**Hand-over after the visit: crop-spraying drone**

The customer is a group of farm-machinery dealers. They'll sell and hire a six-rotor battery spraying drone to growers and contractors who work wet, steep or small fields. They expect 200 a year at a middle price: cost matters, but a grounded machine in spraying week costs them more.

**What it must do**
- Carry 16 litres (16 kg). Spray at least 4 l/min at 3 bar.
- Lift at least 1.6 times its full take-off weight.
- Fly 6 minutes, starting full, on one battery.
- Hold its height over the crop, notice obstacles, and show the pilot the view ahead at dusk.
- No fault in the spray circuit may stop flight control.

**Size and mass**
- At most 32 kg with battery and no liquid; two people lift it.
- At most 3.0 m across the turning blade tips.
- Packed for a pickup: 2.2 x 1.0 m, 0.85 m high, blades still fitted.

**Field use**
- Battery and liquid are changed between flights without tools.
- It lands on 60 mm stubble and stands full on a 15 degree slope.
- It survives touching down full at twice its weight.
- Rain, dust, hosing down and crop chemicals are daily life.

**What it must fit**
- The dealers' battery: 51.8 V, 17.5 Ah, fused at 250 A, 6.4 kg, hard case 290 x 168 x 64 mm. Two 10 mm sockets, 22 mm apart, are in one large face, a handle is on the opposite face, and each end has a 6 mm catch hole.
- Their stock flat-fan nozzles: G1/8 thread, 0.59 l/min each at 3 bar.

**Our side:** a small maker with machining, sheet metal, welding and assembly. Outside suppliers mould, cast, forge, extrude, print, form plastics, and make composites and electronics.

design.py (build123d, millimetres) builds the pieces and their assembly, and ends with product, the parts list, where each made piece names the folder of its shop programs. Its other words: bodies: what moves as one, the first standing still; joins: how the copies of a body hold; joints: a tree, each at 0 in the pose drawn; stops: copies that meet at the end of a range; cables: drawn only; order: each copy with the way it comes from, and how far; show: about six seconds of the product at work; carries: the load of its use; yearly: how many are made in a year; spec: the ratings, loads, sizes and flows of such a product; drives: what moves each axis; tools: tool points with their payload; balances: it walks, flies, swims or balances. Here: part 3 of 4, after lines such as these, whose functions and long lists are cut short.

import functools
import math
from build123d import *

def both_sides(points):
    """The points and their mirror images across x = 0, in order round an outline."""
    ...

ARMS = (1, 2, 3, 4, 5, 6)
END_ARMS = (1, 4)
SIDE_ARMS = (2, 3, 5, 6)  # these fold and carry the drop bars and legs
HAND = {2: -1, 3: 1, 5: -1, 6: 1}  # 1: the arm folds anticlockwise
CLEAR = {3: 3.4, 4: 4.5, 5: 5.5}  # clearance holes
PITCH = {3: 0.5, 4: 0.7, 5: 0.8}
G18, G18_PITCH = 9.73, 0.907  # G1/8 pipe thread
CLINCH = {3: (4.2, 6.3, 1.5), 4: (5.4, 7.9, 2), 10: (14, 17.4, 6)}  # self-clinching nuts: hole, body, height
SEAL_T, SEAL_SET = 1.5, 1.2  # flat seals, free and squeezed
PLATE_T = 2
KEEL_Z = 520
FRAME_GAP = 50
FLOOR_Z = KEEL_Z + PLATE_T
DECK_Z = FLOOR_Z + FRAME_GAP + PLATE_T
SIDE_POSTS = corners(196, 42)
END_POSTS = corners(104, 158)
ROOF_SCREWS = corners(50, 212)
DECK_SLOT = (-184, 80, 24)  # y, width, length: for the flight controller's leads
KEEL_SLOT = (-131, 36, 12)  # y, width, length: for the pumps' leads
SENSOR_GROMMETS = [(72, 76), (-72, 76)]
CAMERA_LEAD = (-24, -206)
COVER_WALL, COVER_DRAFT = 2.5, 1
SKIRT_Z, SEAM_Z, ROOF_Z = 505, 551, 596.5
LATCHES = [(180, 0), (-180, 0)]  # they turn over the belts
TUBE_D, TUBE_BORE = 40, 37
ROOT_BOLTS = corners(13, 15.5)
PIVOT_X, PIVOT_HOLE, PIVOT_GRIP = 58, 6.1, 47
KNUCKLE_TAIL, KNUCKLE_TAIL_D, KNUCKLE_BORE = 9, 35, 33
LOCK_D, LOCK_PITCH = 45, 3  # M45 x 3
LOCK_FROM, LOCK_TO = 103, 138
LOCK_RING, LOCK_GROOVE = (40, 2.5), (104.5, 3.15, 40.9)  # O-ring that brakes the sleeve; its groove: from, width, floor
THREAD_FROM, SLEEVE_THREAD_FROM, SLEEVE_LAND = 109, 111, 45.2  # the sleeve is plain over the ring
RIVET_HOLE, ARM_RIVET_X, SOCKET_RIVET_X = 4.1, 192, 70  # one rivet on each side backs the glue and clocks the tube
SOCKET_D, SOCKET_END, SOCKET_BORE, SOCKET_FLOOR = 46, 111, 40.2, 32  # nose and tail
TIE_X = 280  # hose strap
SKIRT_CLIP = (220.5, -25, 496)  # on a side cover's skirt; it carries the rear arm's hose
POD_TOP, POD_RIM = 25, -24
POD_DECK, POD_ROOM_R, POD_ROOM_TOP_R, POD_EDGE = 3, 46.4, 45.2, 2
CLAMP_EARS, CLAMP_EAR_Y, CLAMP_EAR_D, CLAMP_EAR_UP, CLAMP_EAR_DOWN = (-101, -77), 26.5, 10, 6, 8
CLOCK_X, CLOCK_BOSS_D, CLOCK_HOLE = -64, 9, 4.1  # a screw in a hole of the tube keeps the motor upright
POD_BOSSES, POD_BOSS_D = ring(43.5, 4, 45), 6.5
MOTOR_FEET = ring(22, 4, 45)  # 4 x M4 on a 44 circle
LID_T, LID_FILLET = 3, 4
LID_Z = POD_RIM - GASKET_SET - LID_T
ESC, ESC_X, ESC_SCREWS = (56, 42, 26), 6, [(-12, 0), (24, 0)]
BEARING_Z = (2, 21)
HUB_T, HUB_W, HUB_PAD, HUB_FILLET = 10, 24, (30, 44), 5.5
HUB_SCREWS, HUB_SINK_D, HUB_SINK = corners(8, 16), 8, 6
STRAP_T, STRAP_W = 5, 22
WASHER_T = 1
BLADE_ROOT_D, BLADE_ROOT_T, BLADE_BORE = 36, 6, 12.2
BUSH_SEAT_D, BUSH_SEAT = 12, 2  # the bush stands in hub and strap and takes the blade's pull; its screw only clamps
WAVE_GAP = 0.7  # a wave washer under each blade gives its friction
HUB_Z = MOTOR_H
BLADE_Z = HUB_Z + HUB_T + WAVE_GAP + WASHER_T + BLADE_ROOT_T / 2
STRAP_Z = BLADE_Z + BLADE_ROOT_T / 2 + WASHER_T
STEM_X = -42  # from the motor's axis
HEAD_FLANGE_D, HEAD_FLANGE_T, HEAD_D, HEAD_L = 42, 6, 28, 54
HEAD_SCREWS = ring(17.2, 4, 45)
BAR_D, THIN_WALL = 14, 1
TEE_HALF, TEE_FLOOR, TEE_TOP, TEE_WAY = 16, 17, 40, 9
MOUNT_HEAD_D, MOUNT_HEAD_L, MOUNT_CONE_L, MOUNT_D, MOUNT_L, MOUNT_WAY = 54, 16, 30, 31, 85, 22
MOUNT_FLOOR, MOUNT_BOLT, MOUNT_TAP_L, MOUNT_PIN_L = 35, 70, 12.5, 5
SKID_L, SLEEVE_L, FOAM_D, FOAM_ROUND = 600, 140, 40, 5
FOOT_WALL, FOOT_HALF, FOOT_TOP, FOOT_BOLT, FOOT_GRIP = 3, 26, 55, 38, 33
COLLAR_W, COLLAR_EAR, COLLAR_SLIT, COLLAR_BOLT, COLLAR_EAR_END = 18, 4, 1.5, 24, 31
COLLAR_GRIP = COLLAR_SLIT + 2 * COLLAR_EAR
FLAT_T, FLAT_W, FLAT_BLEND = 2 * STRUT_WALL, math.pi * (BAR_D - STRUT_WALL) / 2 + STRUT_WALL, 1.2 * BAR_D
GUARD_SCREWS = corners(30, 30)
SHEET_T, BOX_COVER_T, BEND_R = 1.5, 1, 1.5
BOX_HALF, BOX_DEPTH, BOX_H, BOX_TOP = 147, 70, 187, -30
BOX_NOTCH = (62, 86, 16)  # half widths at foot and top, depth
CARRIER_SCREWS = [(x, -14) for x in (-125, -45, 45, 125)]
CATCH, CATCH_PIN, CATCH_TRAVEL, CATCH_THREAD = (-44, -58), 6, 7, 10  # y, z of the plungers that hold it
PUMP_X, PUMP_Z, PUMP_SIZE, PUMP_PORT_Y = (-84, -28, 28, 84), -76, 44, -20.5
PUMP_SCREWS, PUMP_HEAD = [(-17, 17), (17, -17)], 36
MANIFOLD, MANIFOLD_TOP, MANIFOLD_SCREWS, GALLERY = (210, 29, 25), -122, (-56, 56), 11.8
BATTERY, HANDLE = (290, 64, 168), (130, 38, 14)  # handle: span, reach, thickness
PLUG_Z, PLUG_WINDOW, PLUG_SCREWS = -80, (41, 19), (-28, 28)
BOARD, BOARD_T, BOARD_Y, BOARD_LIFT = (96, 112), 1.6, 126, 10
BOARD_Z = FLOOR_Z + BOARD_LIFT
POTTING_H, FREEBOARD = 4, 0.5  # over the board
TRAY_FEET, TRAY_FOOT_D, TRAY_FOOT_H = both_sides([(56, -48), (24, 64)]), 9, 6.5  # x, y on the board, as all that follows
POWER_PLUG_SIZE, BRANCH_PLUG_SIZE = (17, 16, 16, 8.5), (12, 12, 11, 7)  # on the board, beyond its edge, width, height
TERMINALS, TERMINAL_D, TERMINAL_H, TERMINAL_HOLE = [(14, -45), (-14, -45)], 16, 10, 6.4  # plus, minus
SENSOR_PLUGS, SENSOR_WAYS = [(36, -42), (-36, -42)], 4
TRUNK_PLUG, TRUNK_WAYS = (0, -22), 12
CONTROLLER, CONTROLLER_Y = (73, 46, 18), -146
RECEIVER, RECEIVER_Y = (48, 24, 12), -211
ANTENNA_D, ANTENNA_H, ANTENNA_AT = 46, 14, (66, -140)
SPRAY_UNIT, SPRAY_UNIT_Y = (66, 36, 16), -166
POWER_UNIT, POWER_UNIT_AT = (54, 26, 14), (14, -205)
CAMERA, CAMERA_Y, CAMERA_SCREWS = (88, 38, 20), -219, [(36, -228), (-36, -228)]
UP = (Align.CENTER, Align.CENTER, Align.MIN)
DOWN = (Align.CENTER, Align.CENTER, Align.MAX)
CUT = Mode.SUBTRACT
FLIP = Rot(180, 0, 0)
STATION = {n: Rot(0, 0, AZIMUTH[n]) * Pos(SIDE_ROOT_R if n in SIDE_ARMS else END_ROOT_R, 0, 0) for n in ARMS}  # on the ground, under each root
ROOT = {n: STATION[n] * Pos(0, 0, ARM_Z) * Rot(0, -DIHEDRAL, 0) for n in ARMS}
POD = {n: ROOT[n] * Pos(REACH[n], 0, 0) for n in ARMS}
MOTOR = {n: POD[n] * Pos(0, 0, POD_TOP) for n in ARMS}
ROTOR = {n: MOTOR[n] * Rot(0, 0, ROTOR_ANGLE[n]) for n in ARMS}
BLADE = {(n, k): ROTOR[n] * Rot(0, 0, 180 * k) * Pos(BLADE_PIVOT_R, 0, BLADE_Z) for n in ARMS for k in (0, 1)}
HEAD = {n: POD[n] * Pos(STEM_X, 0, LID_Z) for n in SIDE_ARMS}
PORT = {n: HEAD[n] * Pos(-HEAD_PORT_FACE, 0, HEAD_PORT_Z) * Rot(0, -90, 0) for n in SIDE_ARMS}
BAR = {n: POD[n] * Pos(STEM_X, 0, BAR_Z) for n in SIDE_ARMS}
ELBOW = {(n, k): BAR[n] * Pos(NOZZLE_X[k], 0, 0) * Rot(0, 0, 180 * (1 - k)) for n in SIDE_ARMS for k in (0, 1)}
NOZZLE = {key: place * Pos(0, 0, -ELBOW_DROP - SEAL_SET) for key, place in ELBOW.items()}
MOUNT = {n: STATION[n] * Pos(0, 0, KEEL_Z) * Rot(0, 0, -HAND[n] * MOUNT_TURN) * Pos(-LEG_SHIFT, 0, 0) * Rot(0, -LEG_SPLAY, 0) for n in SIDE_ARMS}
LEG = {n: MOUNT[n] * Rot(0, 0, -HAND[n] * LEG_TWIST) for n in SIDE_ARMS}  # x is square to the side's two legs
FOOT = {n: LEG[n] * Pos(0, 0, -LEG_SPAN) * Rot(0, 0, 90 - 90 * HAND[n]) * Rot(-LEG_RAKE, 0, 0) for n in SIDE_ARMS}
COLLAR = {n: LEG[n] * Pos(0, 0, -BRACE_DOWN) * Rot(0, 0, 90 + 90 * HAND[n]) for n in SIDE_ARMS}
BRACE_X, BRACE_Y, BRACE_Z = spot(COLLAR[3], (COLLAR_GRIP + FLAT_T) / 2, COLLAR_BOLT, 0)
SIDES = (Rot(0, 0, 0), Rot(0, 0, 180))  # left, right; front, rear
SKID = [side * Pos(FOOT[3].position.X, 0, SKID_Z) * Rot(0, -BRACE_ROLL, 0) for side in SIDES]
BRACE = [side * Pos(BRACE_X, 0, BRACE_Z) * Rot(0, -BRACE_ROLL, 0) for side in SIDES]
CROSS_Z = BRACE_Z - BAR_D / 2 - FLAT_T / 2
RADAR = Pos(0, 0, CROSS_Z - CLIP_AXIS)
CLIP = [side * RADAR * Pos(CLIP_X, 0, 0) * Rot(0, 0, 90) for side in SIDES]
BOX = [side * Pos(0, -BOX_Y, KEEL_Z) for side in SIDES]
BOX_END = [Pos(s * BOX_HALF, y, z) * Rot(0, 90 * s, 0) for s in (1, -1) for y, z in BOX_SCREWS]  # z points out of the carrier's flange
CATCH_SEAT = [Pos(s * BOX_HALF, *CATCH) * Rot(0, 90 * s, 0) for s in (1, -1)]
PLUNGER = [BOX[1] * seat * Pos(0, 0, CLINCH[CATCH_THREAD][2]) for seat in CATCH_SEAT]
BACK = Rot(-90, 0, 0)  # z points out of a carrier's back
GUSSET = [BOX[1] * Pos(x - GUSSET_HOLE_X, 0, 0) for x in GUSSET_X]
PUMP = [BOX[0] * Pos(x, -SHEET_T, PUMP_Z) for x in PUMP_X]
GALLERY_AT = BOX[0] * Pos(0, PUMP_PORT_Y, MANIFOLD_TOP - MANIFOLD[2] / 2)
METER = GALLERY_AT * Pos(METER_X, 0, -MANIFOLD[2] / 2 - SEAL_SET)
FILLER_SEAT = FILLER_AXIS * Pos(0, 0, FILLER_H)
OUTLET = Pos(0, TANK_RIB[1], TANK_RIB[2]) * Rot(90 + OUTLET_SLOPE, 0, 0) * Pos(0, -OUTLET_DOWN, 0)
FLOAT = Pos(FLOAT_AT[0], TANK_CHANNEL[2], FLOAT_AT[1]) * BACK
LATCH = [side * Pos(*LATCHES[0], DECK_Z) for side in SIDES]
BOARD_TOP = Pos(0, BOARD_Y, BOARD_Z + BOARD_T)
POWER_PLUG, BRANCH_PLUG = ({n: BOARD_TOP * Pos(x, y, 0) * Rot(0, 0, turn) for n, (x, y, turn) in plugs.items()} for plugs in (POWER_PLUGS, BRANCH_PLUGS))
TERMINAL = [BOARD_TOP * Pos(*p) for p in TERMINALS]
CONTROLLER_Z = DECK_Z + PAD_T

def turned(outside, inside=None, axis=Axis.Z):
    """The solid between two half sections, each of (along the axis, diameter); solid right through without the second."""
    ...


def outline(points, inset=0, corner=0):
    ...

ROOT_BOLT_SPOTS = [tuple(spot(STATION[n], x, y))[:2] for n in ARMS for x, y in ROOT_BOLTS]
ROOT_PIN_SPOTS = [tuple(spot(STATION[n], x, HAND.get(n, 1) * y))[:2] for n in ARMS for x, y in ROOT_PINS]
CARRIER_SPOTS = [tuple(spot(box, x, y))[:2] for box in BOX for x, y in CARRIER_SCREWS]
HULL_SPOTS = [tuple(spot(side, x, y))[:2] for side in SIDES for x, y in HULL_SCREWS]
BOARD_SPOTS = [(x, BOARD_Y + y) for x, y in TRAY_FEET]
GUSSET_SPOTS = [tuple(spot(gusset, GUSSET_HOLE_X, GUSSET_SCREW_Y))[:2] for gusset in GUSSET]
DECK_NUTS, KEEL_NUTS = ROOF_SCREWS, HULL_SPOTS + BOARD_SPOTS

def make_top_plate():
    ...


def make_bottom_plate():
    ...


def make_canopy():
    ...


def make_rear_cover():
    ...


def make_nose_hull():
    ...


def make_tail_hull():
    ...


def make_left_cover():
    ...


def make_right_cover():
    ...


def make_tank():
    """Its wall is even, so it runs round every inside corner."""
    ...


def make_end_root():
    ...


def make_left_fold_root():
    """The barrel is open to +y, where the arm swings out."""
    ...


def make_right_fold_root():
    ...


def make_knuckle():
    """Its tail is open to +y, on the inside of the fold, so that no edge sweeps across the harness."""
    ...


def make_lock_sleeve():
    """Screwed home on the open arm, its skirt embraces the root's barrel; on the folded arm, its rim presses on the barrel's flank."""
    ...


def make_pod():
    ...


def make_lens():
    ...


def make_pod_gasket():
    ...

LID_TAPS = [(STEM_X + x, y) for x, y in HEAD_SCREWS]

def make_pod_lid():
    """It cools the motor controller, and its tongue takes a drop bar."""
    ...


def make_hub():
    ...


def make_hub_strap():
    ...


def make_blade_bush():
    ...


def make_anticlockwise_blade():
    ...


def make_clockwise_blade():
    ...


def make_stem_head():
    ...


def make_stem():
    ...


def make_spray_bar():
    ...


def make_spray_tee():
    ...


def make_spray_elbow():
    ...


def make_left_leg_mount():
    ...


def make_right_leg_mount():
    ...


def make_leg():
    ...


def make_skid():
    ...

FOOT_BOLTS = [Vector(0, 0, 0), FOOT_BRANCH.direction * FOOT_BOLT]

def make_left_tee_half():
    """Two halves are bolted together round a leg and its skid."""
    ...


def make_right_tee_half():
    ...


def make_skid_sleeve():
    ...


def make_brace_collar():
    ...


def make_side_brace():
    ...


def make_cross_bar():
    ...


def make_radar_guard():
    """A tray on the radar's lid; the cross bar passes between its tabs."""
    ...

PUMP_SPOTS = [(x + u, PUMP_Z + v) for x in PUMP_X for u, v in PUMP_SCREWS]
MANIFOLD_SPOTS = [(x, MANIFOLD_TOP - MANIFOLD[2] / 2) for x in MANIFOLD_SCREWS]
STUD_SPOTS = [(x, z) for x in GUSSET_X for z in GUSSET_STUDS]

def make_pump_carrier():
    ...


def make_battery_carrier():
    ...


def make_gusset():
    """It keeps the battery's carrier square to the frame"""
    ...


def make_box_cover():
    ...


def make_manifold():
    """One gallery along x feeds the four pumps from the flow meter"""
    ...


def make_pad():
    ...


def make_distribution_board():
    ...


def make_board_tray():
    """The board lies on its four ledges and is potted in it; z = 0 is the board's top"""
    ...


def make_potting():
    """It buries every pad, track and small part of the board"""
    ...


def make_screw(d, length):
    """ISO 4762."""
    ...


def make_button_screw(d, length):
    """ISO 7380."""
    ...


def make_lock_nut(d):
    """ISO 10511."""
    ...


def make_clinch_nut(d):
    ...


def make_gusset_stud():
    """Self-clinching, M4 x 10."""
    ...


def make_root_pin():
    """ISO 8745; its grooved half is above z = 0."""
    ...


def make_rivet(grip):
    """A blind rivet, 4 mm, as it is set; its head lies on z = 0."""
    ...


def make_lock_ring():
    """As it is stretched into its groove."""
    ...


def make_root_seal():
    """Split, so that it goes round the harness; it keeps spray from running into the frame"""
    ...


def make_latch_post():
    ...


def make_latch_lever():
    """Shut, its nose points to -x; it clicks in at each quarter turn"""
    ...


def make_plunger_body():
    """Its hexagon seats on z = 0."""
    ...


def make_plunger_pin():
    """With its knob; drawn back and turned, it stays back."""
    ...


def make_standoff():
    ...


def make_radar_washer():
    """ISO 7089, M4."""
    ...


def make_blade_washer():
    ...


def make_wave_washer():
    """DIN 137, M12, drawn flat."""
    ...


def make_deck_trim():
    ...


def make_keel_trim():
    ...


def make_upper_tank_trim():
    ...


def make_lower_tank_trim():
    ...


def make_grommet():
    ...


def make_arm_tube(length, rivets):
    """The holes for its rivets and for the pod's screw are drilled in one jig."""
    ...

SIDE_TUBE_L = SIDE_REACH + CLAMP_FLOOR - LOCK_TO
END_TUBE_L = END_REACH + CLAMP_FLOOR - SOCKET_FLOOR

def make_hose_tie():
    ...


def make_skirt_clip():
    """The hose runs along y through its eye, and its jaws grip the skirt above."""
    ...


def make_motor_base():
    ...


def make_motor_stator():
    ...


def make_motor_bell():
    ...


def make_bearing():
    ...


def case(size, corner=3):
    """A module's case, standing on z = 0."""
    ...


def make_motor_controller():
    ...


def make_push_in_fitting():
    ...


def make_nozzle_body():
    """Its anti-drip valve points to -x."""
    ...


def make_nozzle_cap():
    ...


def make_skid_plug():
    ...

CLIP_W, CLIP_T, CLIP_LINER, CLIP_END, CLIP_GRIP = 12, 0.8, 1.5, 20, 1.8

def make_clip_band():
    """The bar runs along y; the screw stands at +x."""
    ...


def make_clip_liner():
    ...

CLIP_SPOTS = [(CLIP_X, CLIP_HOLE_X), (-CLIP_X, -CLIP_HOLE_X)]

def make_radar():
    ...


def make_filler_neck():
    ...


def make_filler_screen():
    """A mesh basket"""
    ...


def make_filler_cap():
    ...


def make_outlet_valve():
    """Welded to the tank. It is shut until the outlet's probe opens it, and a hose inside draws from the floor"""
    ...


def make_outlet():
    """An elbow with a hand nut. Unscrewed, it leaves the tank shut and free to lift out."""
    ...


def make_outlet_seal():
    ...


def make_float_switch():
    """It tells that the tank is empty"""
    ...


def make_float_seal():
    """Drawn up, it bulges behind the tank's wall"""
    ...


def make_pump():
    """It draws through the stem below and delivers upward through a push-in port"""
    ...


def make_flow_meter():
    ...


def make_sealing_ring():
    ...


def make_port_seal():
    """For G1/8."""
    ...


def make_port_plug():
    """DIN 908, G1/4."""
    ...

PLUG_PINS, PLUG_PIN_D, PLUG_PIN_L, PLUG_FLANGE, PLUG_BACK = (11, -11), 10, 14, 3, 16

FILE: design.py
def make_battery():
    """It slides between the carrier's flanges onto the plug, and two plungers drop into bushes in its ends"""
    length, depth, height = BATTERY
    span, reach, thick = HANDLE
    rear, socket = -SHEET_T - depth, PLUG_PIN_D + 0.1
    with BuildPart() as pack:
        with Locations((0, -SHEET_T - depth / 2, SHEET_T - BOX_H)):
            Box(length, depth, height, align=UP)
        chamfer(pack.edges(), 4)
        with BuildSketch(Plane.XY.offset(SHEET_T - BOX_H + height / 2)):
            with Locations((0, rear)):
                RectangleRounded(span, 2 * reach, thick)
                RectangleRounded(span - 2 * thick, 2 * (reach - thick / 2), thick / 2, mode=CUT)
            split(bisect_by=Plane.XZ.offset(-rear))
        extrude(amount=thick / 2, both=True)
        with Locations((0, -SHEET_T, PLUG_Z)):
            Box(76, 10, 24, mode=CUT)
        with Locations(*(Pos(x, -SHEET_T - 5, PLUG_Z) * BACK for x in PLUG_PINS)):
            CounterSinkHole(socket / 2, socket / 2 + 2, PLUG_PIN_L + 1, counter_sink_angle=90)
        with Locations(*(seat * Pos(0, 0, length / 2 - BOX_HALF) for seat in CATCH_SEAT)):
            CounterSinkHole(CATCH_PIN / 2 + 0.1, CATCH_PIN / 2 + 0.6, CATCH_TRAVEL + 1, counter_sink_angle=90)
        with Locations(Pos(0, rear, BOX_TOP - BOX_NOTCH[2] / 2) * BACK):  # its switch
            Cylinder(6, 2, align=DOWN)
    return pack.part


def make_battery_plug():
    """Its flange lies on z = 0 and its pins point to -z."""
    with BuildPart() as plug:
        with BuildSketch():
            SlotOverall(70, 24)
        extrude(amount=PLUG_FLANGE)
        with BuildSketch(Plane.XY.offset(-SHEET_T - 4)):
            RectangleRounded(PLUG_WINDOW[0] - 1, PLUG_WINDOW[1] - 1, 4)
        extrude(amount=SHEET_T + 4 + PLUG_BACK)
        with Locations(*((x, 0) for x in PLUG_PINS)):
            Hole(PLUG_PIN_D / 2)
        with Locations(*((x, 0) for x in PLUG_SCREWS)):
            Hole(CLEAR[4] / 2)
    return plug.part


def make_battery_pin():
    tip = -SHEET_T - 4 - PLUG_PIN_L
    return turned([(tip, PLUG_PIN_D - 2), (tip + 1, PLUG_PIN_D), (PLUG_BACK, PLUG_PIN_D)])


TERMINAL_OUTSIDE = [(-BOARD_T - 1.5, TERMINAL_HOLE - 0.2), (0, TERMINAL_HOLE - 0.2), (0, TERMINAL_D), (TERMINAL_H, TERMINAL_D)]
BATTERY_LEAD_D, LUG_T, LUG_L, LUG_D = 11, 3, 28, 10
LUG_AXIS = TERMINAL_H + LUG_D / 2


def make_battery_terminal():
    with BuildPart() as post:
        add(turned(TERMINAL_OUTSIDE))
        with Locations((0, 0, TERMINAL_H)):
            Hole(6 / 2, TERMINAL_H - 1)
    return post.part


def make_cable_lug():
    """On its terminal; its barrel points to -y."""
    with BuildPart() as lug:
        with BuildSketch(Plane.XY.offset(TERMINAL_H)):
            Circle(7)
            Rectangle(LUG_D, LUG_L / 2, align=(Align.CENTER, Align.MAX))
            Circle(6.4 / 2, mode=CUT)
        extrude(amount=LUG_T)
        add(turned([(-LUG_L, LUG_D), (2 - LUG_L / 2, LUG_D), (4 - LUG_L / 2, LUG_D / 2)], axis=Axis((0, 0, LUG_AXIS), (0, 1, 0))))
    return lug.part


def make_terminal_boot():
    """It grips the terminal down to the potting and the lug's barrel."""
    top, barrel = TERMINAL_H + LUG_T + 6 + 1, Axis((0, 0, LUG_AXIS), (0, 1, 0))
    with BuildPart() as boot:
        add(turned([(POTTING_H, TERMINAL_D + 3), (top, TERMINAL_D + 3), (top + 2.5, TERMINAL_D - 2)]))
        add(turned([(-LUG_L, LUG_D + 4), (0, LUG_D + 4)], axis=barrel))
        add([turned([(POTTING_H, TERMINAL_D), (top, TERMINAL_D)]), turned([(-LUG_L, LUG_D), (0, LUG_D)], axis=barrel), make_cable_lug()], mode=CUT)
    return boot.part


def make_edge_connector(size):
    """Socket and plug, mated and keyed; the board's edge is at x = 0."""
    back, out, width, height = size
    with BuildPart() as pair:
        with BuildSketch(Plane.YZ.offset(-back)):
            add(outline([(-width / 2, 0), (width / 2, 0), (width / 2, height - 2.5), (width / 2 - 2.5, height), (-width / 2, height)]))
        extrude(amount=back + out)
    return pair.part


SIGNAL_PLUG_H = 14


def make_signal_connector(ways):
    return case((2 * ways + 6, 8, SIGNAL_PLUG_H), 1.5)


def make_flight_controller():
    with BuildPart() as unit:
        add(case(CONTROLLER))
        with Locations((0, -CONTROLLER[1] / 2, CONTROLLER[2] / 2)):  # row of ports
            Box(60, 1, 8, mode=CUT)
    return unit.part


def make_receiver():
    return case(RECEIVER)


def make_spray_unit():
    return case(SPRAY_UNIT)


def make_power_unit():
    return case(POWER_UNIT)


def make_antenna():
    with BuildPart() as dome:
        Cylinder(ANTENNA_D / 2, ANTENNA_H, align=UP)
        fillet(dome.edges().sort_by(Axis.Z)[-1], 5)
    return dome.part


def make_camera():
    """It hangs from z = 0 and looks to -y, between its two lamps."""
    with BuildPart() as camera:
        add(FLIP * case(CAMERA, 5))
        with Locations(*(Pos(x, -CAMERA[1] / 2, -CAMERA[2] / 2) * Rot(90, 0, 0) for x in (-28, 0, 28))):
            Cylinder(7.5, 3, align=UP)
            Cone(3, 6, 3, align=UP, mode=CUT)
        with Locations(*((x, y - CAMERA_Y) for x, y in CAMERA_SCREWS)):
            Cylinder(3 / 2, 7, align=DOWN, mode=CUT)
    return camera.part


# The copies of each piece, and where they stand

def each(frames, *places):
    """Every place on every frame."""
    return [frame * place for frame in (frames.values() if isinstance(frames, dict) else frames) for place in places or [Location()]]


def at(spots, z, turn=Location()):
    return [Pos(x, y, z) * turn for x, y in spots]


def through(place, grip):
    """Where the head and the nut of a bolt bear, either side of a place."""
    return place * Pos(0, 0, grip / 2), place * Pos(0, 0, -grip / 2) * FLIP


ACROSS = Rot(0, 90, 0)
HERE = [Location()]
FOLDS = [ROOT[n] for n in SIDE_ARMS]
LEFT_HANDED, RIGHT_HANDED = ([n for n in SIDE_ARMS if HAND[n] == hand] for hand in (1, -1))
POSTS = SIDE_POSTS + END_POSTS
PIVOTS = [through(fold * Pos(PIVOT_X, 0, 0), PIVOT_GRIP) for fold in FOLDS]
LEG_BOLTS = [through(place, MOUNT_D) for place in each(LEG, Pos(0, 0, -MOUNT_BOLT) * ACROSS)]
TEE_BOLTS = [through(FOOT[n] * Pos(p) * Rot(0, 90 * HAND[n], 0), FOOT_GRIP) for n in SIDE_ARMS for p in FOOT_BOLTS]
COLLAR_BOLTS = [through(COLLAR[n] * Pos(HAND[n] * FLAT_T / 2, COLLAR_BOLT, 0) * Rot(0, -90 * HAND[n], 0), COLLAR_GRIP + FLAT_T) for n in SIDE_ARMS]
CROSS_BOLTS = [through(place, BAR_D + FLAT_T) for place in each(SIDES, Pos(BRACE_X, 0, BRACE_Z - FLAT_T / 2))]
PLUG_BOLTS = [through(BOX[1] * Pos(x, (PLUG_FLANGE - SHEET_T) / 2, PLUG_Z) * BACK * FLIP, PLUG_FLANGE + SHEET_T) for x in PLUG_SCREWS]
BLADE_SEAT = Pos(0, 0, -BLADE_ROOT_T / 2 - WASHER_T - WAVE_GAP)
PUMP_FITTINGS = [GALLERY_AT * Pos(x, 0, MANIFOLD[2] / 2) for x in PUMP_X]
GALLERY_ENDS = [GALLERY_AT * side * Pos(MANIFOLD[0] / 2, 0, 0) * ACROSS for side in SIDES]
SIGNAL_PLUG = [BOARD_TOP * Pos(*p) for p in (*SENSOR_PLUGS, TRUNK_PLUG)]
ANTENNAS = both_sides([ANTENNA_AT])

PLACES = {
    "Bottom plate": [Pos(0, 0, KEEL_Z)],
    "Top plate": [Pos(0, 0, DECK_Z - PLATE_T)],
    "Keel nut": at(HULL_SPOTS, FLOOR_Z) + at(BOARD_SPOTS, KEEL_Z, FLIP), "Deck nut": at(DECK_NUTS, DECK_Z - PLATE_T, FLIP),
    "Keel trim": [Pos(0, KEEL_SLOT[0], FLOOR_Z)], "Deck trim": [Pos(0, DECK_SLOT[0], DECK_Z)],
    "Upper tank trim": [Pos(0, 0, DECK_Z)], "Lower tank trim": each(SIDES, Pos(0, 0, FLOOR_Z)),
    "Latch nut": at(LATCHES, DECK_Z - PLATE_T, FLIP), "Latch post": LATCH, "Latch lever": LATCH,
    "Standoff": at(POSTS, FLOOR_Z),
    "Standoff screw": at(POSTS, KEEL_Z, FLIP),
    "Grommet": at([*SENSOR_GROMMETS, CAMERA_LEAD], FLOOR_Z),
    "Root pin": at(ROOT_PIN_SPOTS, FLOOR_Z), "Root bolt": at(ROOT_BOLT_SPOTS, DECK_Z),
    "Root nut": each([STATION[n] for n in END_ARMS], *at(ROOT_BOLTS, KEEL_Z, FLIP)),
    "Canopy": HERE, "Rear cover": HERE, "Nose hull": HERE, "Tail hull": HERE, "Left cover": HERE, "Right cover": HERE, "Tank": HERE,
    "Cover screw": at(POSTS + ROOF_SCREWS, DECK_Z + COVER_WALL),
    "Hull screw": at(HULL_SPOTS, KEEL_Z - COVER_WALL, FLIP),
    "Filler neck": [FILLER_SEAT], "Filler screen": [FILLER_SEAT], "Filler cap": [FILLER_SEAT],
    "Outlet valve": [OUTLET], "Outlet": [OUTLET], "Outlet seal": [OUTLET], "Float switch": [FLOAT], "Float seal": [FLOAT],
    "End root": [ROOT[n] for n in END_ARMS],
    "Left fold root": [ROOT[n] for n in LEFT_HANDED],
    "Right fold root": [ROOT[n] for n in RIGHT_HANDED],
    "Knuckle": [ROOT[n] * Rot(90 - 90 * HAND[n], 0, 0) for n in SIDE_ARMS], "Lock sleeve": FOLDS, "Root seal": FOLDS,
    "Lock ring": each(FOLDS, Pos(LOCK_GROOVE[0] + LOCK_GROOVE[1] / 2, 0, 0) * ACROSS),
    "Pivot bolt": [head for head, nut in PIVOTS],
    "Pivot nut": [nut for head, nut in PIVOTS],
    "Side arm tube": each(FOLDS, Pos(LOCK_TO, 0, 0)),
    "End arm tube": [ROOT[n] * Pos(SOCKET_FLOOR, 0, 0) for n in END_ARMS],
    "Arm rivet": each(FOLDS, *through(Pos(ARM_RIVET_X, 0, 0) * BACK, TUBE_D)),
    "Socket rivet": each([ROOT[n] for n in END_ARMS], *through(Pos(SOCKET_RIVET_X, 0, 0) * BACK, SOCKET_D)),
    "Hose tie": each(FOLDS, Pos(TIE_X, 0, 0)), "Skirt clip": [Pos(*p) for p in both_sides([SKIRT_CLIP])],
    "Pod": each(POD), "Lens": each(POD),
    "Clamp screw": each(POD, *at([(x, CLAMP_EAR_Y) for x in CLAMP_EARS], CLAMP_EAR_UP)),
    "Clocking screw": each(POD, Pos(CLOCK_X, 0, POD_TOP)),
    "Pod gasket": each(POD, Pos(0, 0, LID_Z + LID_T)),
    "Pod lid": each(POD, Pos(0, 0, LID_Z)),
    "Lid screw": each(POD, *at(POD_BOSSES, LID_Z, FLIP)),
    "Blank screw": each([POD[n] for n in END_ARMS], *at([p for p in LID_TAPS if p[0] > STEM_X], LID_Z, FLIP)),
    "Motor controller": each(POD, Pos(0, 0, LID_Z + LID_T)),
    "Controller screw": each(POD, *at(ESC_SCREWS, LID_Z, FLIP)),
    "Motor base": each(MOTOR), "Motor stator": each(MOTOR), "Motor bell": each(ROTOR),
    "Motor bearing": each(MOTOR, *(Pos(0, 0, z) for z in BEARING_Z)),
    "Motor screw": each(MOTOR, *at(MOTOR_FEET, -POD_DECK, FLIP)),
    "Hub": each(ROTOR, Pos(0, 0, HUB_Z)),
    "Hub screw": each(ROTOR, *at(HUB_SCREWS, HUB_Z + HUB_T - HUB_SINK)),
    "Hub strap": each(ROTOR, Pos(0, 0, STRAP_Z)),
    "Anticlockwise blade": [place for (n, k), place in BLADE.items() if n % 2],
    "Clockwise blade": [place for (n, k), place in BLADE.items() if not n % 2],
    "Blade bush": each(BLADE, BLADE_SEAT * Pos(0, 0, -BUSH_SEAT)),
    "Wave washer": each(BLADE, BLADE_SEAT),
    "Lower blade washer": each(BLADE, BLADE_SEAT * Pos(0, 0, WAVE_GAP)),
    "Upper blade washer": each(BLADE, Pos(0, 0, BLADE_ROOT_T / 2)),
    "Blade screw": each(BLADE, Pos(0, 0, STRAP_Z + STRAP_T - BLADE_Z)),
    "Stem head": each(HEAD),
    "Head screw": each(HEAD, *at(HEAD_SCREWS, -HEAD_FLANGE_T, FLIP)),

    "Hose fitting": each(PORT),
    "Stem": each(BAR, Pos(0, 0, TEE_FLOOR)),
    "Spray tee": each(BAR), "Spray bar": each(BAR), "Spray elbow": each(ELBOW),
    "Nozzle seal": each(NOZZLE), "Nozzle body": each(NOZZLE), "Nozzle cap": each(NOZZLE),
    "Left leg mount": [MOUNT[n] for n in LEFT_HANDED],
    "Right leg mount": [MOUNT[n] for n in RIGHT_HANDED],
    "Leg": each(LEG), "Left tee half": each(FOOT), "Right tee half": each(FOOT), "Brace collar": each(COLLAR), "Skid": SKID, "Side brace": BRACE,
    "Skid sleeve": each(SKID, *(side * Pos(0, (SKID_L - SLEEVE_L) / 2, 0) * BACK for side in SIDES)),
    "Skid plug": each(SKID, *(side * Pos(0, SKID_L / 2, 0) * BACK for side in SIDES)),
    "Cross bar": [Pos(0, 0, CROSS_Z) * Rot(0, 0, 90) * ACROSS],
    "Leg bolt": [head for head, nut in LEG_BOLTS], "Leg nut": [nut for head, nut in LEG_BOLTS],
    "Tee bolt": [head for head, nut in TEE_BOLTS], "Tee nut": [nut for head, nut in TEE_BOLTS],
    "Collar bolt": [head for head, nut in COLLAR_BOLTS], "Collar nut": [nut for head, nut in COLLAR_BOLTS],
    "Cross bolt": [head for head, nut in CROSS_BOLTS], "Cross nut": [nut for head, nut in CROSS_BOLTS],
    "Radar": [RADAR], "Radar guard": [RADAR], "Clip band": CLIP, "Clip liner": CLIP,
    "Guard screw": each([RADAR], *at(GUARD_SCREWS, SHEET_T)),
    "Radar washer": [RADAR * Pos(0, 0, SHEET_T)], "Radar screw": [Pos(0, 0, CROSS_Z + BAR_D / 2)],
    "Clip screw": each([RADAR], *at(CLIP_SPOTS, CLIP_GRIP)),
    "Pump carrier": BOX[:1], "Battery carrier": BOX[1:], "Box cover": BOX[:1],
    "Clinch nut": each(BOX, *at(CARRIER_SCREWS, -SHEET_T, FLIP)) + each(BOX[:1], *each(BOX_END, Pos(0, 0, -SHEET_T) * FLIP)),
    "Gusset": GUSSET, "Gusset nut": at(GUSSET_SPOTS, KEEL_Z - SHEET_T, FLIP),
    "Gusset stud": [BOX[1] * Pos(x, -SHEET_T, z) * BACK for x, z in STUD_SPOTS],
    "Stud nut": [BOX[1] * Pos(x, SHEET_T, z) * BACK for x, z in STUD_SPOTS],
    "Carrier screw": at(CARRIER_SPOTS + GUSSET_SPOTS, FLOOR_Z),
    "Box screw": each(BOX[:1], *each(BOX_END, Pos(0, 0, BOX_COVER_T))),
    "Plunger nut": each(BOX[1:], *CATCH_SEAT), "Plunger body": PLUNGER, "Plunger pin": PLUNGER,
    "Manifold": [GALLERY_AT], "Pump fitting": PUMP_FITTINGS, "Meter seal": [METER], "Flow meter": [METER], "Pump": PUMP,
    "Sealing ring": GALLERY_ENDS, "Port plug": each(GALLERY_ENDS, Pos(0, 0, SEAL_SET)),
    "Pump nut": [BOX[0] * Pos(x, 0, z) * BACK for x, z in PUMP_SPOTS],
    "Pump screw": [BOX[0] * Pos(x, -SHEET_T - PUMP_HEAD, z) * BACK * FLIP for x, z in PUMP_SPOTS],
    "Manifold screw": [BOX[0] * Pos(x, 0, z) * BACK for x, z in MANIFOLD_SPOTS],
    "Battery": BOX[1:],
    "Battery plug": [BOX[1] * Pos(0, 0, PLUG_Z) * BACK],
    "Battery pin": [BOX[1] * Pos(x, 0, PLUG_Z) * BACK for x in PLUG_PINS],
    "Plug bolt": [head for head, nut in PLUG_BOLTS], "Plug nut": [nut for head, nut in PLUG_BOLTS],
    "Pad": [Pos(0, CONTROLLER_Y, DECK_Z)],
    "Distribution board": [Pos(0, BOARD_Y, BOARD_Z)],
    "Board tray": [BOARD_TOP], "Potting": [BOARD_TOP],
    "Board screw": at(BOARD_SPOTS, FLOOR_Z + TRAY_FOOT_H),
    "Battery terminal": TERMINAL, "Cable lug": TERMINAL, "Terminal boot": TERMINAL, "Terminal screw": each(TERMINAL, Pos(0, 0, TERMINAL_H + LUG_T)),
    "Power connector": each(POWER_PLUG), "Branch connector": each(BRANCH_PLUG), "Sensor connector": SIGNAL_PLUG[:2], "Trunk connector": SIGNAL_PLUG[2:],
    "Flight controller": [Pos(0, CONTROLLER_Y, CONTROLLER_Z)],
    "Receiver": [Pos(0, RECEIVER_Y, DECK_Z)],
    "Antenna": at(ANTENNAS, DECK_Z),
    "Spray unit": [Pos(0, SPRAY_UNIT_Y, FLOOR_Z)],
    "Power unit": [Pos(*POWER_UNIT_AT, FLOOR_Z)],
    "Camera": [Pos(0, CAMERA_Y, SKIRT_Z)],
    "Camera screw": at(CAMERA_SCREWS, SKIRT_Z + COVER_WALL),
}

if __name__ == "__main__":
    bottom_plate = make_bottom_plate()
    top_plate = make_top_plate()
    clinch_nut_m3 = make_clinch_nut(3)
    keel_trim = make_keel_trim()
    deck_trim = make_deck_trim()
    upper_tank_trim = make_upper_tank_trim()
    lower_tank_trim = make_lower_tank_trim()
    latch_post = make_latch_post()
    latch_lever = make_latch_lever()
    root_pin = make_root_pin()
    standoff = make_standoff()
    screw_m3x8 = make_screw(3, 8)
    grommet = make_grommet()
    screw_m5x65 = make_screw(5, 65)
    lock_nut_m5 = make_lock_nut(5)
    canopy = make_canopy()
    rear_cover = make_rear_cover()
    nose_hull = make_nose_hull()
    tail_hull = make_tail_hull()
    left_cover = make_left_cover()
    right_cover = make_right_cover()
    tank = make_tank()
    filler_neck = make_filler_neck()
    filler_screen = make_filler_screen()
    filler_cap = make_filler_cap()
    outlet = make_outlet()
    outlet_valve = make_outlet_valve()
    outlet_seal = make_outlet_seal()
    float_switch = make_float_switch()
    float_seal = make_float_seal()
    end_root = make_end_root()
    left_fold_root = make_left_fold_root()
    right_fold_root = make_right_fold_root()
    knuckle = make_knuckle()
    lock_sleeve = make_lock_sleeve()
    lock_ring = make_lock_ring()
    root_seal = make_root_seal()
    screw_m6x55 = make_screw(6, 55)
    lock_nut_m6 = make_lock_nut(6)
    side_arm_tube = make_arm_tube(SIDE_TUBE_L, ARM_RIVET_X - LOCK_TO)
    end_arm_tube = make_arm_tube(END_TUBE_L, SOCKET_RIVET_X - SOCKET_FLOOR)
    arm_rivet = make_rivet((TUBE_D - KNUCKLE_BORE) / 2)
    socket_rivet = make_rivet((SOCKET_D - TUBE_BORE) / 2)
    hose_tie = make_hose_tie()
    skirt_clip = make_skirt_clip()
    pod = make_pod()
    lens = make_lens()
    screw_m4x14 = make_screw(4, 14)
    pod_gasket = make_pod_gasket()
    pod_lid = make_pod_lid()
    button_screw_m3x10 = make_button_screw(3, 10)
    button_screw_m3x4 = make_button_screw(3, 4)
    motor_controller = make_motor_controller()
    button_screw_m3x8 = make_button_screw(3, 8)
    motor_base = make_motor_base()
    motor_stator = make_motor_stator()
    motor_bell = make_motor_bell()
    bearing = make_bearing()
    screw_m4x10 = make_screw(4, 10)
    hub = make_hub()
    hub_strap = make_hub_strap()
    anticlockwise_blade = make_anticlockwise_blade()
    clockwise_blade = make_clockwise_blade()
    blade_bush = make_blade_bush()
    wave_washer = make_wave_washer()
    blade_washer = make_blade_washer()
    button_screw_m5x22 = make_button_screw(5, 22)
    stem_head = make_stem_head()
    screw_m3x10 = make_screw(3, 10)
    push_in_fitting = make_push_in_fitting()
    stem = make_stem()
    spray_tee = make_spray_tee()
    spray_bar = make_spray_bar()
    spray_elbow = make_spray_elbow()
    port_seal = make_port_seal()
    nozzle_body = make_nozzle_body()
    nozzle_cap = make_nozzle_cap()
    left_leg_mount = make_left_leg_mount()
    right_leg_mount = make_right_leg_mount()
    leg = make_leg()
    left_tee_half = make_left_tee_half()
    right_tee_half = make_right_tee_half()
    brace_collar = make_brace_collar()
    skid = make_skid()
    side_brace = make_side_brace()
    skid_sleeve = make_skid_sleeve()
    skid_plug = make_skid_plug()
    cross_bar = make_cross_bar()
    screw_m4x40 = make_screw(4, 40)
    lock_nut_m4 = make_lock_nut(4)
    screw_m4x20 = make_screw(4, 20)
    screw_m4x25 = make_screw(4, 25)
    radar = make_radar()
    radar_guard = make_radar_guard()
    clip_band = make_clip_band()
    clip_liner = make_clip_liner()
    button_screw_m4x8 = make_button_screw(4, 8)
    radar_washer = make_radar_washer()
    button_screw_m5x10 = make_button_screw(5, 10)
    pump_carrier = make_pump_carrier()
    battery_carrier = make_battery_carrier()
    box_cover = make_box_cover()
    clinch_nut_m4 = make_clinch_nut(4)
    gusset = make_gusset()
    gusset_stud = make_gusset_stud()
    button_screw_m4x6 = make_button_screw(4, 6)
    plunger_nut = make_clinch_nut(CATCH_THREAD)
    plunger_body = make_plunger_body()
    plunger_pin = make_plunger_pin()
    manifold = make_manifold()
    button_screw_m4x10 = make_button_screw(4, 10)
    flow_meter = make_flow_meter()
    pump = make_pump()
    sealing_ring = make_sealing_ring()
    port_plug = make_port_plug()
    battery = make_battery()
    battery_plug = make_battery_plug()
    battery_pin = make_battery_pin()
    button_screw_m4x12 = make_button_screw(4, 12)
    pad = make_pad()
    distribution_board = make_distribution_board()
    board_tray = make_board_tray()
    potting = make_potting()
    screw_m3x12 = make_screw(3, 12)
    battery_terminal = make_battery_terminal()
    cable_lug = make_cable_lug()
    terminal_boot = make_terminal_boot()
    screw_m6x10 = make_screw(6, 10)
    power_connector = make_edge_connector(POWER_PLUG_SIZE)
    branch_connector = make_edge_connector(BRANCH_PLUG_SIZE)
    sensor_connector = make_signal_connector(SENSOR_WAYS)
    trunk_connector = make_signal_connector(TRUNK_WAYS)
    flight_controller = make_flight_controller()
    receiver = make_receiver()
    antenna = make_antenna()
    spray_unit = make_spray_unit()
    power_unit = make_power_unit()
    camera = make_camera()
    assembly = Compound(children=[
        *[place * bottom_plate for place in PLACES["Bottom plate"]],  # Bottom plate
        *[place * top_plate for place in PLACES["Top plate"]],  # Top plate
        *[place * clinch_nut_m3 for place in PLACES["Keel nut"]],  # Keel nut
        *[place * clinch_nut_m3 for place in PLACES["Deck nut"]],  # Deck nut
        *[place * keel_trim for place in PLACES["Keel trim"]],  # Keel trim
        *[place * deck_trim for place in PLACES["Deck trim"]],  # Deck trim
        *[place * upper_tank_trim for place in PLACES["Upper tank trim"]],  # Upper tank trim
        *[place * lower_tank_trim for place in PLACES["Lower tank trim"]],  # Lower tank trim
        *[place * clinch_nut_m4 for place in PLACES["Latch nut"]],  # Latch nut
        *[place * latch_post for place in PLACES["Latch post"]],  # Latch post
        *[place * latch_lever for place in PLACES["Latch lever"]],  # Latch lever
        *[place * standoff for place in PLACES["Standoff"]],  # Standoff
        *[place * screw_m3x8 for place in PLACES["Standoff screw"]],  # Standoff screw
        *[place * grommet for place in PLACES["Grommet"]],  # Grommet
        *[place * root_pin for place in PLACES["Root pin"]],  # Root pin
        *[place * screw_m5x65 for place in PLACES["Root bolt"]],  # Root bolt
        *[place * lock_nut_m5 for place in PLACES["Root nut"]],  # Root nut
        *[place * canopy for place in PLACES["Canopy"]],  # Canopy
        *[place * rear_cover for place in PLACES["Rear cover"]],  # Rear cover
        *[place * nose_hull for place in PLACES["Nose hull"]],  # Nose hull
        *[place * tail_hull for place in PLACES["Tail hull"]],  # Tail hull
        *[place * left_cover for place in PLACES["Left cover"]],  # Left cover
        *[place * right_cover for place in PLACES["Right cover"]],  # Right cover
        *[place * tank for place in PLACES["Tank"]],  # Tank
        *[place * screw_m3x8 for place in PLACES["Cover screw"]],  # Cover screw
        *[place * screw_m3x8 for place in PLACES["Hull screw"]],  # Hull screw
        *[place * filler_neck for place in PLACES["Filler neck"]],  # Filler neck
        *[place * filler_screen for place in PLACES["Filler screen"]],  # Filler screen
        *[place * filler_cap for place in PLACES["Filler cap"]],  # Filler cap
        *[place * outlet_valve for place in PLACES["Outlet valve"]],  # Outlet valve
        *[place * outlet for place in PLACES["Outlet"]],  # Outlet
        *[place * outlet_seal for place in PLACES["Outlet seal"]],  # Outlet seal
        *[place * float_switch for place in PLACES["Float switch"]],  # Float switch
        *[place * float_seal for place in PLACES["Float seal"]],  # Float seal
        *[place * end_root for place in PLACES["End root"]],  # End root
        *[place * left_fold_root for place in PLACES["Left fold root"]],  # Left fold root
        *[place * right_fold_root for place in PLACES["Right fold root"]],  # Right fold root
        *[place * knuckle for place in PLACES["Knuckle"]],  # Knuckle
        *[place * lock_sleeve for place in PLACES["Lock sleeve"]],  # Lock sleeve
        *[place * lock_ring for place in PLACES["Lock ring"]],  # Lock ring
        *[place * root_seal for place in PLACES["Root seal"]],  # Root seal
        *[place * screw_m6x55 for place in PLACES["Pivot bolt"]],  # Pivot bolt
        *[place * lock_nut_m6 for place in PLACES["Pivot nut"]],  # Pivot nut
        *[place * side_arm_tube for place in PLACES["Side arm tube"]],  # Side arm tube
        *[place * end_arm_tube for place in PLACES["End arm tube"]],  # End arm tube
        *[place * arm_rivet for place in PLACES["Arm rivet"]],  # Arm rivet
        *[place * socket_rivet for place in PLACES["Socket rivet"]],  # Socket rivet
        *[place * hose_tie for place in PLACES["Hose tie"]],  # Hose tie
        *[place * skirt_clip for place in PLACES["Skirt clip"]],  # Skirt clip
        *[place * pod for place in PLACES["Pod"]],  # Pod
        *[place * lens for place in PLACES["Lens"]],  # Lens
        *[place * screw_m4x14 for place in PLACES["Clamp screw"]],  # Clamp screw
        *[place * button_screw_m4x8 for place in PLACES["Clocking screw"]],  # Clocking screw
        *[place * pod_gasket for place in PLACES["Pod gasket"]],  # Pod gasket
        *[place * pod_lid for place in PLACES["Pod lid"]],  # Pod lid
        *[place * button_screw_m3x10 for place in PLACES["Lid screw"]],  # Lid screw
        *[place * button_screw_m3x4 for place in PLACES["Blank screw"]],  # Blank screw
        *[place * motor_controller for place in PLACES["Motor controller"]],  # Motor controller
        *[place * button_screw_m3x8 for place in PLACES["Controller screw"]],  # Controller screw
        *[place * motor_base for place in PLACES["Motor base"]],  # Motor base
        *[place * motor_stator for place in PLACES["Motor stator"]],  # Motor stator
        *[place * motor_bell for place in PLACES["Motor bell"]],  # Motor bell
        *[place * bearing for place in PLACES["Motor bearing"]],  # Motor bearing
        *[place * screw_m4x10 for place in PLACES["Motor screw"]],  # Motor screw
        *[place * hub for place in PLACES["Hub"]],  # Hub
        *[place * screw_m4x10 for place in PLACES["Hub screw"]],  # Hub screw
        *[place * hub_strap for place in PLACES["Hub strap"]],  # Hub strap
        *[place * anticlockwise_blade for place in PLACES["Anticlockwise blade"]],  # Anticlockwise blade
        *[place * clockwise_blade for place in PLACES["Clockwise blade"]],  # Clockwise blade
        *[place * blade_bush for place in PLACES["Blade bush"]],  # Blade bush
        *[place * wave_washer for place in PLACES["Wave washer"]],  # Wave washer
        *[place * blade_washer for place in PLACES["Lower blade washer"]],  # Lower blade washer
        *[place * blade_washer for place in PLACES["Upper blade washer"]],  # Upper blade washer
        *[place * button_screw_m5x22 for place in PLACES["Blade screw"]],  # Blade screw
        *[place * stem_head for place in PLACES["Stem head"]],  # Stem head
        *[place * screw_m3x10 for place in PLACES["Head screw"]],  # Head screw
        *[place * push_in_fitting for place in PLACES["Hose fitting"]],  # Hose fitting
        *[place * stem for place in PLACES["Stem"]],  # Stem
        *[place * spray_tee for place in PLACES["Spray tee"]],  # Spray tee
        *[place * spray_bar for place in PLACES["Spray bar"]],  # Spray bar
        *[place * spray_elbow for place in PLACES["Spray elbow"]],  # Spray elbow
        *[place * port_seal for place in PLACES["Nozzle seal"]],  # Nozzle seal
        *[place * nozzle_body for place in PLACES["Nozzle body"]],  # Nozzle body
        *[place * nozzle_cap for place in PLACES["Nozzle cap"]],  # Nozzle cap
        *[place * left_leg_mount for place in PLACES["Left leg mount"]],  # Left leg mount
        *[place * right_leg_mount for place in PLACES["Right leg mount"]],  # Right leg mount
        *[place * leg for place in PLACES["Leg"]],  # Leg
        *[place * left_tee_half for place in PLACES["Left tee half"]],  # Left tee half
        *[place * right_tee_half for place in PLACES["Right tee half"]],  # Right tee half
        *[place * brace_collar for place in PLACES["Brace collar"]],  # Brace collar
        *[place * skid for place in PLACES["Skid"]],  # Skid
        *[place * side_brace for place in PLACES["Side brace"]],  # Side brace
        *[place * skid_sleeve for place in PLACES["Skid sleeve"]],  # Skid sleeve
        *[place * skid_plug for place in PLACES["Skid plug"]],  # Skid plug
        *[place * cross_bar for place in PLACES["Cross bar"]],  # Cross bar
        *[place * screw_m4x40 for place in PLACES["Leg bolt"]],  # Leg bolt
        *[place * lock_nut_m4 for place in PLACES["Leg nut"]],  # Leg nut
        *[place * screw_m4x40 for place in PLACES["Tee bolt"]],  # Tee bolt
        *[place * lock_nut_m4 for place in PLACES["Tee nut"]],  # Tee nut
        *[place * screw_m4x20 for place in PLACES["Collar bolt"]],  # Collar bolt
        *[place * lock_nut_m4 for place in PLACES["Collar nut"]],  # Collar nut
        *[place * screw_m4x25 for place in PLACES["Cross bolt"]],  # Cross bolt
        *[place * lock_nut_m4 for place in PLACES["Cross nut"]],  # Cross nut
        *[place * radar for place in PLACES["Radar"]],  # Radar
        *[place * radar_guard for place in PLACES["Radar guard"]],  # Radar guard
        *[place * clip_band for place in PLACES["Clip band"]],  # Clip band
        *[place * clip_liner for place in PLACES["Clip liner"]],  # Clip liner
        *[place * button_screw_m4x8 for place in PLACES["Guard screw"]],  # Guard screw
        *[place * radar_washer for place in PLACES["Radar washer"]],  # Radar washer
        *[place * screw_m4x25 for place in PLACES["Radar screw"]],  # Radar screw
        *[place * button_screw_m5x10 for place in PLACES["Clip screw"]],  # Clip screw
        *[place * pump_carrier for place in PLACES["Pump carrier"]],  # Pump carrier
        *[place * battery_carrier for place in PLACES["Battery carrier"]],  # Battery carrier
        *[place * box_cover for place in PLACES["Box cover"]],  # Box cover
        *[place * clinch_nut_m4 for place in PLACES["Clinch nut"]],  # Clinch nut
        *[place * gusset for place in PLACES["Gusset"]],  # Gusset
        *[place * clinch_nut_m4 for place in PLACES["Gusset nut"]],  # Gusset nut
        *[place * gusset_stud for place in PLACES["Gusset stud"]],  # Gusset stud
        *[place * lock_nut_m4 for place in PLACES["Stud nut"]],  # Stud nut
        *[place * button_screw_m4x8 for place in PLACES["Carrier screw"]],  # Carrier screw
        *[place * button_screw_m4x6 for place in PLACES["Box screw"]],  # Box screw
        *[place * plunger_nut for place in PLACES["Plunger nut"]],  # Plunger nut
        *[place * plunger_body for place in PLACES["Plunger body"]],  # Plunger body
        *[place * plunger_pin for place in PLACES["Plunger pin"]],  # Plunger pin
        *[place * manifold for place in PLACES["Manifold"]],  # Manifold
        *[place * push_in_fitting for place in PLACES["Pump fitting"]],  # Pump fitting
        *[place * port_seal for place in PLACES["Meter seal"]],  # Meter seal
        *[place * flow_meter for place in PLACES["Flow meter"]],  # Flow meter
        *[place * pump for place in PLACES["Pump"]],  # Pump
        *[place * sealing_ring for place in PLACES["Sealing ring"]],  # Sealing ring
        *[place * port_plug for place in PLACES["Port plug"]],  # Port plug
        *[place * clinch_nut_m4 for place in PLACES["Pump nut"]],  # Pump nut
        *[place * screw_m4x40 for place in PLACES["Pump screw"]],  # Pump screw
        *[place * button_screw_m4x10 for place in PLACES["Manifold screw"]],  # Manifold screw
        *[place * battery for place in PLACES["Battery"]],  # Battery
        *[place * battery_plug for place in PLACES["Battery plug"]],  # Battery plug
        *[place * battery_pin for place in PLACES["Battery pin"]],  # Battery pin
        *[place * button_screw_m4x12 for place in PLACES["Plug bolt"]],  # Plug bolt
        *[place * lock_nut_m4 for place in PLACES["Plug nut"]],  # Plug nut
        *[place * pad for place in PLACES["Pad"]],  # Pad
        *[place * distribution_board for place in PLACES["Distribution board"]],  # Distribution board
        *[place * board_tray for place in PLACES["Board tray"]],  # Board tray
        *[place * potting for place in PLACES["Potting"]],  # Potting
        *[place * screw_m3x12 for place in PLACES["Board screw"]],  # Board screw
        *[place * battery_terminal for place in PLACES["Battery terminal"]],  # Battery terminal
        *[place * cable_lug for place in PLACES["Cable lug"]],  # Cable lug
        *[place * terminal_boot for place in PLACES["Terminal boot"]],  # Terminal boot
        *[place * screw_m6x10 for place in PLACES["Terminal screw"]],  # Terminal screw
        *[place * power_connector for place in PLACES["Power connector"]],  # Power connector
        *[place * branch_connector for place in PLACES["Branch connector"]],  # Branch connector
        *[place * sensor_connector for place in PLACES["Sensor connector"]],  # Sensor connector
        *[place * trunk_connector for place in PLACES["Trunk connector"]],  # Trunk connector
        *[place * flight_controller for place in PLACES["Flight controller"]],  # Flight controller
        *[place * receiver for place in PLACES["Receiver"]],  # Receiver
        *[place * antenna for place in PLACES["Antenna"]],  # Antenna
        *[place * spray_unit for place in PLACES["Spray unit"]],  # Spray unit
        *[place * power_unit for place in PLACES["Power unit"]],  # Power unit
        *[place * camera for place in PLACES["Camera"]],  # Camera
        *[place * button_screw_m3x8 for place in PLACES["Camera screw"]],  # Camera screw
    ])


def xyz(point):
    return [round(v, 6) for v in point]


def named(*names, share=0, of=1):
    """The copies of some pieces, or one of so many equal shares of each."""
    return [f"{name}-{k + 1}" for name in names for k in range(share * len(PLACES[name]) // of, (share + 1) * len(PLACES[name]) // of)]


def of_arm(n, *names):
    return named(*names, share=n - 1, of=len(ARMS))


def of_side(n, *names):
    return named(*names, share=SIDE_ARMS.index(n), of=len(SIDE_ARMS))


def handed(n, name):
    hand, arms = ("Left", LEFT_HANDED) if HAND[n] == 1 else ("Right", RIGHT_HANDED)
    return f"{hand} {name}-{arms.index(n) + 1}"


def arm_root(n):
    return handed(n, "fold root") if n in SIDE_ARMS else f"End root-{END_ARMS.index(n) + 1}"


def arm_tube(n):
    return of_side(n, "Side arm tube")[0] if n in SIDE_ARMS else f"End arm tube-{END_ARMS.index(n) + 1}"


def arm_body(n):
    return f"arm {n}" if n in SIDE_ARMS else "frame"


def blades(n):
    return named("Anticlockwise blade" if n % 2 else "Clockwise blade", share=(n - 1) // 2, of=3)


# Pieces

def made(material, finish, *names, **more):
    return {name: {"folder": name.lower().replace(" ", "_"), "material": material, "finish": finish, **more} for name in names}


def standard(size, *names):
    return {name: {"bought": f"{size} stainless", "finish": "stainless steel"} for name in names}


def locked(size, *names):
    """Screws that have no lock nut."""
    return {name: {"bought": f"{size} stainless with locking patch", "finish": "stainless steel"} for name in names}


def clinched(size, *names):
    return {name: {"bought": size, "finish": "zinc steel"} for name in names}


def unit(sold_as, material, finish, grams, *threads, **more):
    return {"bought": sold_as, "material": material, "finish": finish, "grams": grams, **({"threads": list(threads)} if threads else {}), **more}


def thread(d, start, end, male=False, pitch=None):
    return {"male": male, "d": d, "pitch": pitch or PITCH[d], "from": list(start), "to": list(end)}


def tapped(d, spots, start, end):
    return [thread(d, (*p, start), (*p, end)) for p in spots]


ANODISED, BLACK, GREY, CARBON = "#26272a anodised aluminium", "#1f2022 plastic", "#33363a plastic", "#1b1b1d plastic"
MOTOR_NAME = "brushless outrunner motor 8320, 75 rpm/V, 52 V 2400 W"
FILLER_NAME = "weld-on tank filler with screen and vented cap, 72 mm"
NOZZLE_NAME = "spray nozzle G1/8 with anti-drip valve, flat fan 110-015"
OUTLET_NAME = "weld-on self-closing tank valve G3/4 with strainer, screw-on elbow for 12 mm tube and FKM seal"
FLOAT_NAME = "side-mounted float switch, reed 50 V 0.5 A, with sealed plug and FKM seal for a 16 mm hole"
PLUG_NAME = "blind-mate anti-spark battery plug, 2 floating crimp contacts for 25 mm2, 100 V 300 A"
LATCH_NAME = "turn latch with sprung detents at each quarter turn, grip 23.5, stud M4 with locking patch"
PLUNGER_NAME = "short index plunger for sheet metal M10 x 1, pin 6, travel 7, with return spring, rest position and locking patch"
CLIP_NAME = "P-clip 14 mm, band 12 wide, rubber-lined steel, M5"
FITTING = unit("push-in fitting G1/8, 8 mm tube, straight, acetal with captive FKM seals, 10 bar", "acetal", BLACK, 4, thread(G18, (0, 0, 0), (0, 0, -6), True, G18_PITCH))
PORT_SEAL = unit("flat seal for G1/8, 10 x 15 x 1.5, FKM", "rubber FKM", "black rubber", 0.3)
BLADE_WASHER = unit("plastic washer M12, 13 x 24 x 1, thin, nylon", "pa66", BLACK, 0.36)

PIECES = {
    **made("aluminium 6061-T6", ANODISED, "Bottom plate", "Top plate", "End root", "Left fold root", "Right fold root", "Left leg mount", "Right leg mount", "Hub", "Hub strap", "Pod lid",
           "Skid", "Side brace", "Cross bar"),
    **made("acetal (POM)", BLACK, "Manifold"),
    **made("PA6", BLACK, "Stem head"),
    **made("PA12", BLACK, "Board tray"),
    **made("aluminium 6061-T6", ANODISED, "Knuckle", threads=[thread(LOCK_D, (THREAD_FROM, 0, 0), (LOCK_TO, 0, 0), True, LOCK_PITCH)]),
    **made("acetal (POM)", BLACK, "Lock sleeve", threads=[thread(LOCK_D, (SLEEVE_THREAD_FROM, 0, 0), (LOCK_TO, 0, 0), False, LOCK_PITCH)]),
    **made("aluminium 5052-H32", ANODISED, "Pump carrier", "Battery carrier", "Gusset"),
    **made("aluminium 5052-H32", "#cfcfc8 anodised aluminium", "Radar guard"),
    **made("aluminium 5052-H32", "#3a342e anodised aluminium", "Box cover"),
    **made("aluminium A380", "#26272a paint", "Pod"),
    **made("stainless steel 303", "stainless steel", "Blade bush"),
    **made("PC-ABS", GREY, "Canopy", "Rear cover", "Nose hull", "Tail hull", "Left cover", "Right cover"),
    **made("PA6-GF30", BLACK, "Anticlockwise blade", "Clockwise blade", "Spray tee", "Spray elbow", "Left tee half", "Right tee half", "Brace collar"),
    **made("HDPE", "#ddd5bd plastic", "Tank"),
    **made("PC", "#d8d8d0 plastic", "Lens"),
    **made("silicone", "black rubber", "Pod gasket"),
    **made("foam", "black rubber", "Skid sleeve", "Pad"),
    **made("FR4", "green", "Distribution board"),
    **locked("ISO4762 M3x8", "Standoff screw", "Cover screw", "Hull screw"),
    **locked("ISO4762 M3x10", "Head screw"),
    **locked("ISO4762 M3x12", "Board screw"),
    **locked("ISO4762 M4x10", "Motor screw", "Hub screw"),
    **locked("ISO4762 M4x14", "Clamp screw"),
    **locked("ISO4762 M4x25", "Radar screw"),
    **locked("ISO4762 M4x40", "Pump screw"),
    **locked("ISO4762 M5x65", "Root bolt"),
    **locked("ISO4762 M6x10", "Terminal screw"),
    **locked("ISO7380 M3x4", "Blank screw"),
    **locked("ISO7380 M3x8", "Controller screw", "Camera screw"),
    **locked("ISO7380 M3x10", "Lid screw"),
    **locked("ISO7380 M4x6", "Box screw"),
    **locked("ISO7380 M4x8", "Carrier screw", "Guard screw", "Clocking screw"),
    **locked("ISO7380 M4x10", "Manifold screw"),
    **locked("ISO7380 M5x10", "Clip screw"),
    **locked("ISO7380 M5x22", "Blade screw"),
    **standard("ISO4762 M4x20", "Collar bolt"),
    **standard("ISO4762 M4x25", "Cross bolt"),
    **standard("ISO4762 M4x40", "Leg bolt", "Tee bolt"),
    **standard("ISO4762 M6x55", "Pivot bolt"),
    **standard("ISO7380 M4x12", "Plug bolt"),
    **standard("ISO10511 M4", "Leg nut", "Tee nut", "Collar nut", "Cross nut", "Plug nut", "Stud nut"),
    **standard("ISO7040 M5", "Root nut"),
    **standard("ISO7040 M6", "Pivot nut"),
    **standard("ISO7089 M4", "Radar washer"),
    **standard("DIN137 M12", "Wave washer"),
    **clinched("CLINCH M3", "Keel nut", "Deck nut"),
    **clinched("CLINCH M4", "Clinch nut", "Gusset nut", "Pump nut", "Latch nut"),
    **clinched("STUD M4x10", "Gusset stud"),
    "Standoff": unit("hexagon standoff M3 x 50, female-female, 5.5 across flats, aluminium", "aluminium", ANODISED, 3.3, thread(3, (0, 0, 0), (0, 0, 8)),
                     thread(3, (0, 0, FRAME_GAP), (0, 0, FRAME_GAP - 8))),
    "Root pin": unit("grooved pin ISO 8745 3 x 12, stainless", "stainless steel 303", "stainless steel", 0.65),
    "Arm rivet": unit("blind rivet 4 x 8, dome, stainless, grip 2.5 to 4.5", "stainless steel 304", "stainless steel", 1.3, set=True),
    "Socket rivet": unit("blind rivet 4 x 10, dome, stainless, grip 4.5 to 6.5", "stainless steel 304", "stainless steel", 1.5, set=True),
    "Lock ring": {"bought": f"ORING {LOCK_RING[0]}x{LOCK_RING[1]} FKM", "finish": "black rubber"},
    "Root seal": unit("split cable seal for a 22 mm bore and a 10 mm cable, 12 long", "rubber EPDM", "black rubber", 4.7),
    "Latch post": unit(LATCH_NAME, "aluminium", ANODISED, 12, thread(4, (0, 0, 0), (0, 0, -5), True)),
    "Latch lever": unit(LATCH_NAME, "PA6-GF30", BLACK, 5),
    "Plunger nut": unit("self-clinching nut M10 x 1 for 1.5 mm sheet", "mild steel", "zinc steel", 8, thread(CATCH_THREAD, (0, 0, CLINCH[CATCH_THREAD][2]), (0, 0, -0.9), pitch=1)),
    "Plunger body": unit(PLUNGER_NAME, "stainless steel 303", "stainless steel", 10, thread(CATCH_THREAD, (0, 0, 0), (0, 0, -CATCH_TRAVEL), True, 1)),
    "Plunger pin": unit(PLUNGER_NAME, "stainless steel 303", BLACK, 12),
    "Potting": unit("soft two-part polyurethane potting compound", "polyurethane rubber", "clear", 75),
    "Battery terminal": unit("solder-in screw terminal M6, 300 A, tinned brass", "brass", "tin", 15, thread(6, (0, 0, TERMINAL_H), (0, 0, 1), pitch=1)),
    "Cable lug": unit("tubular crimp lug 25 mm2, M6, tinned copper", "copper", "tin", 9),
    "Terminal boot": unit("terminal boot for an M6 lug and 25 mm2 cable", "silicone", "black rubber", 3.5),
    "Grommet": unit("rubber grommet for a 12 mm hole, 12 x 8, 2 mm panel", "rubber", "black rubber", 0.95, flexible=True),
    "Keel trim": unit("rubber edge trim for 3.5 mm sheet, 86 long", "rubber EPDM", "black rubber", 1.4),
    "Deck trim": unit("rubber edge trim for 2 mm sheet, 194 long", "rubber EPDM", "black rubber", 2.5),
    "Upper tank trim": unit("rubber edge trim for 2 mm sheet, 7.5 x 5, 1000 long", "rubber EPDM", "black rubber", 33),
    "Lower tank trim": unit("rubber edge trim for 2 mm sheet, 7.5 x 5, 270 long", "rubber EPDM", "black rubber", 9),
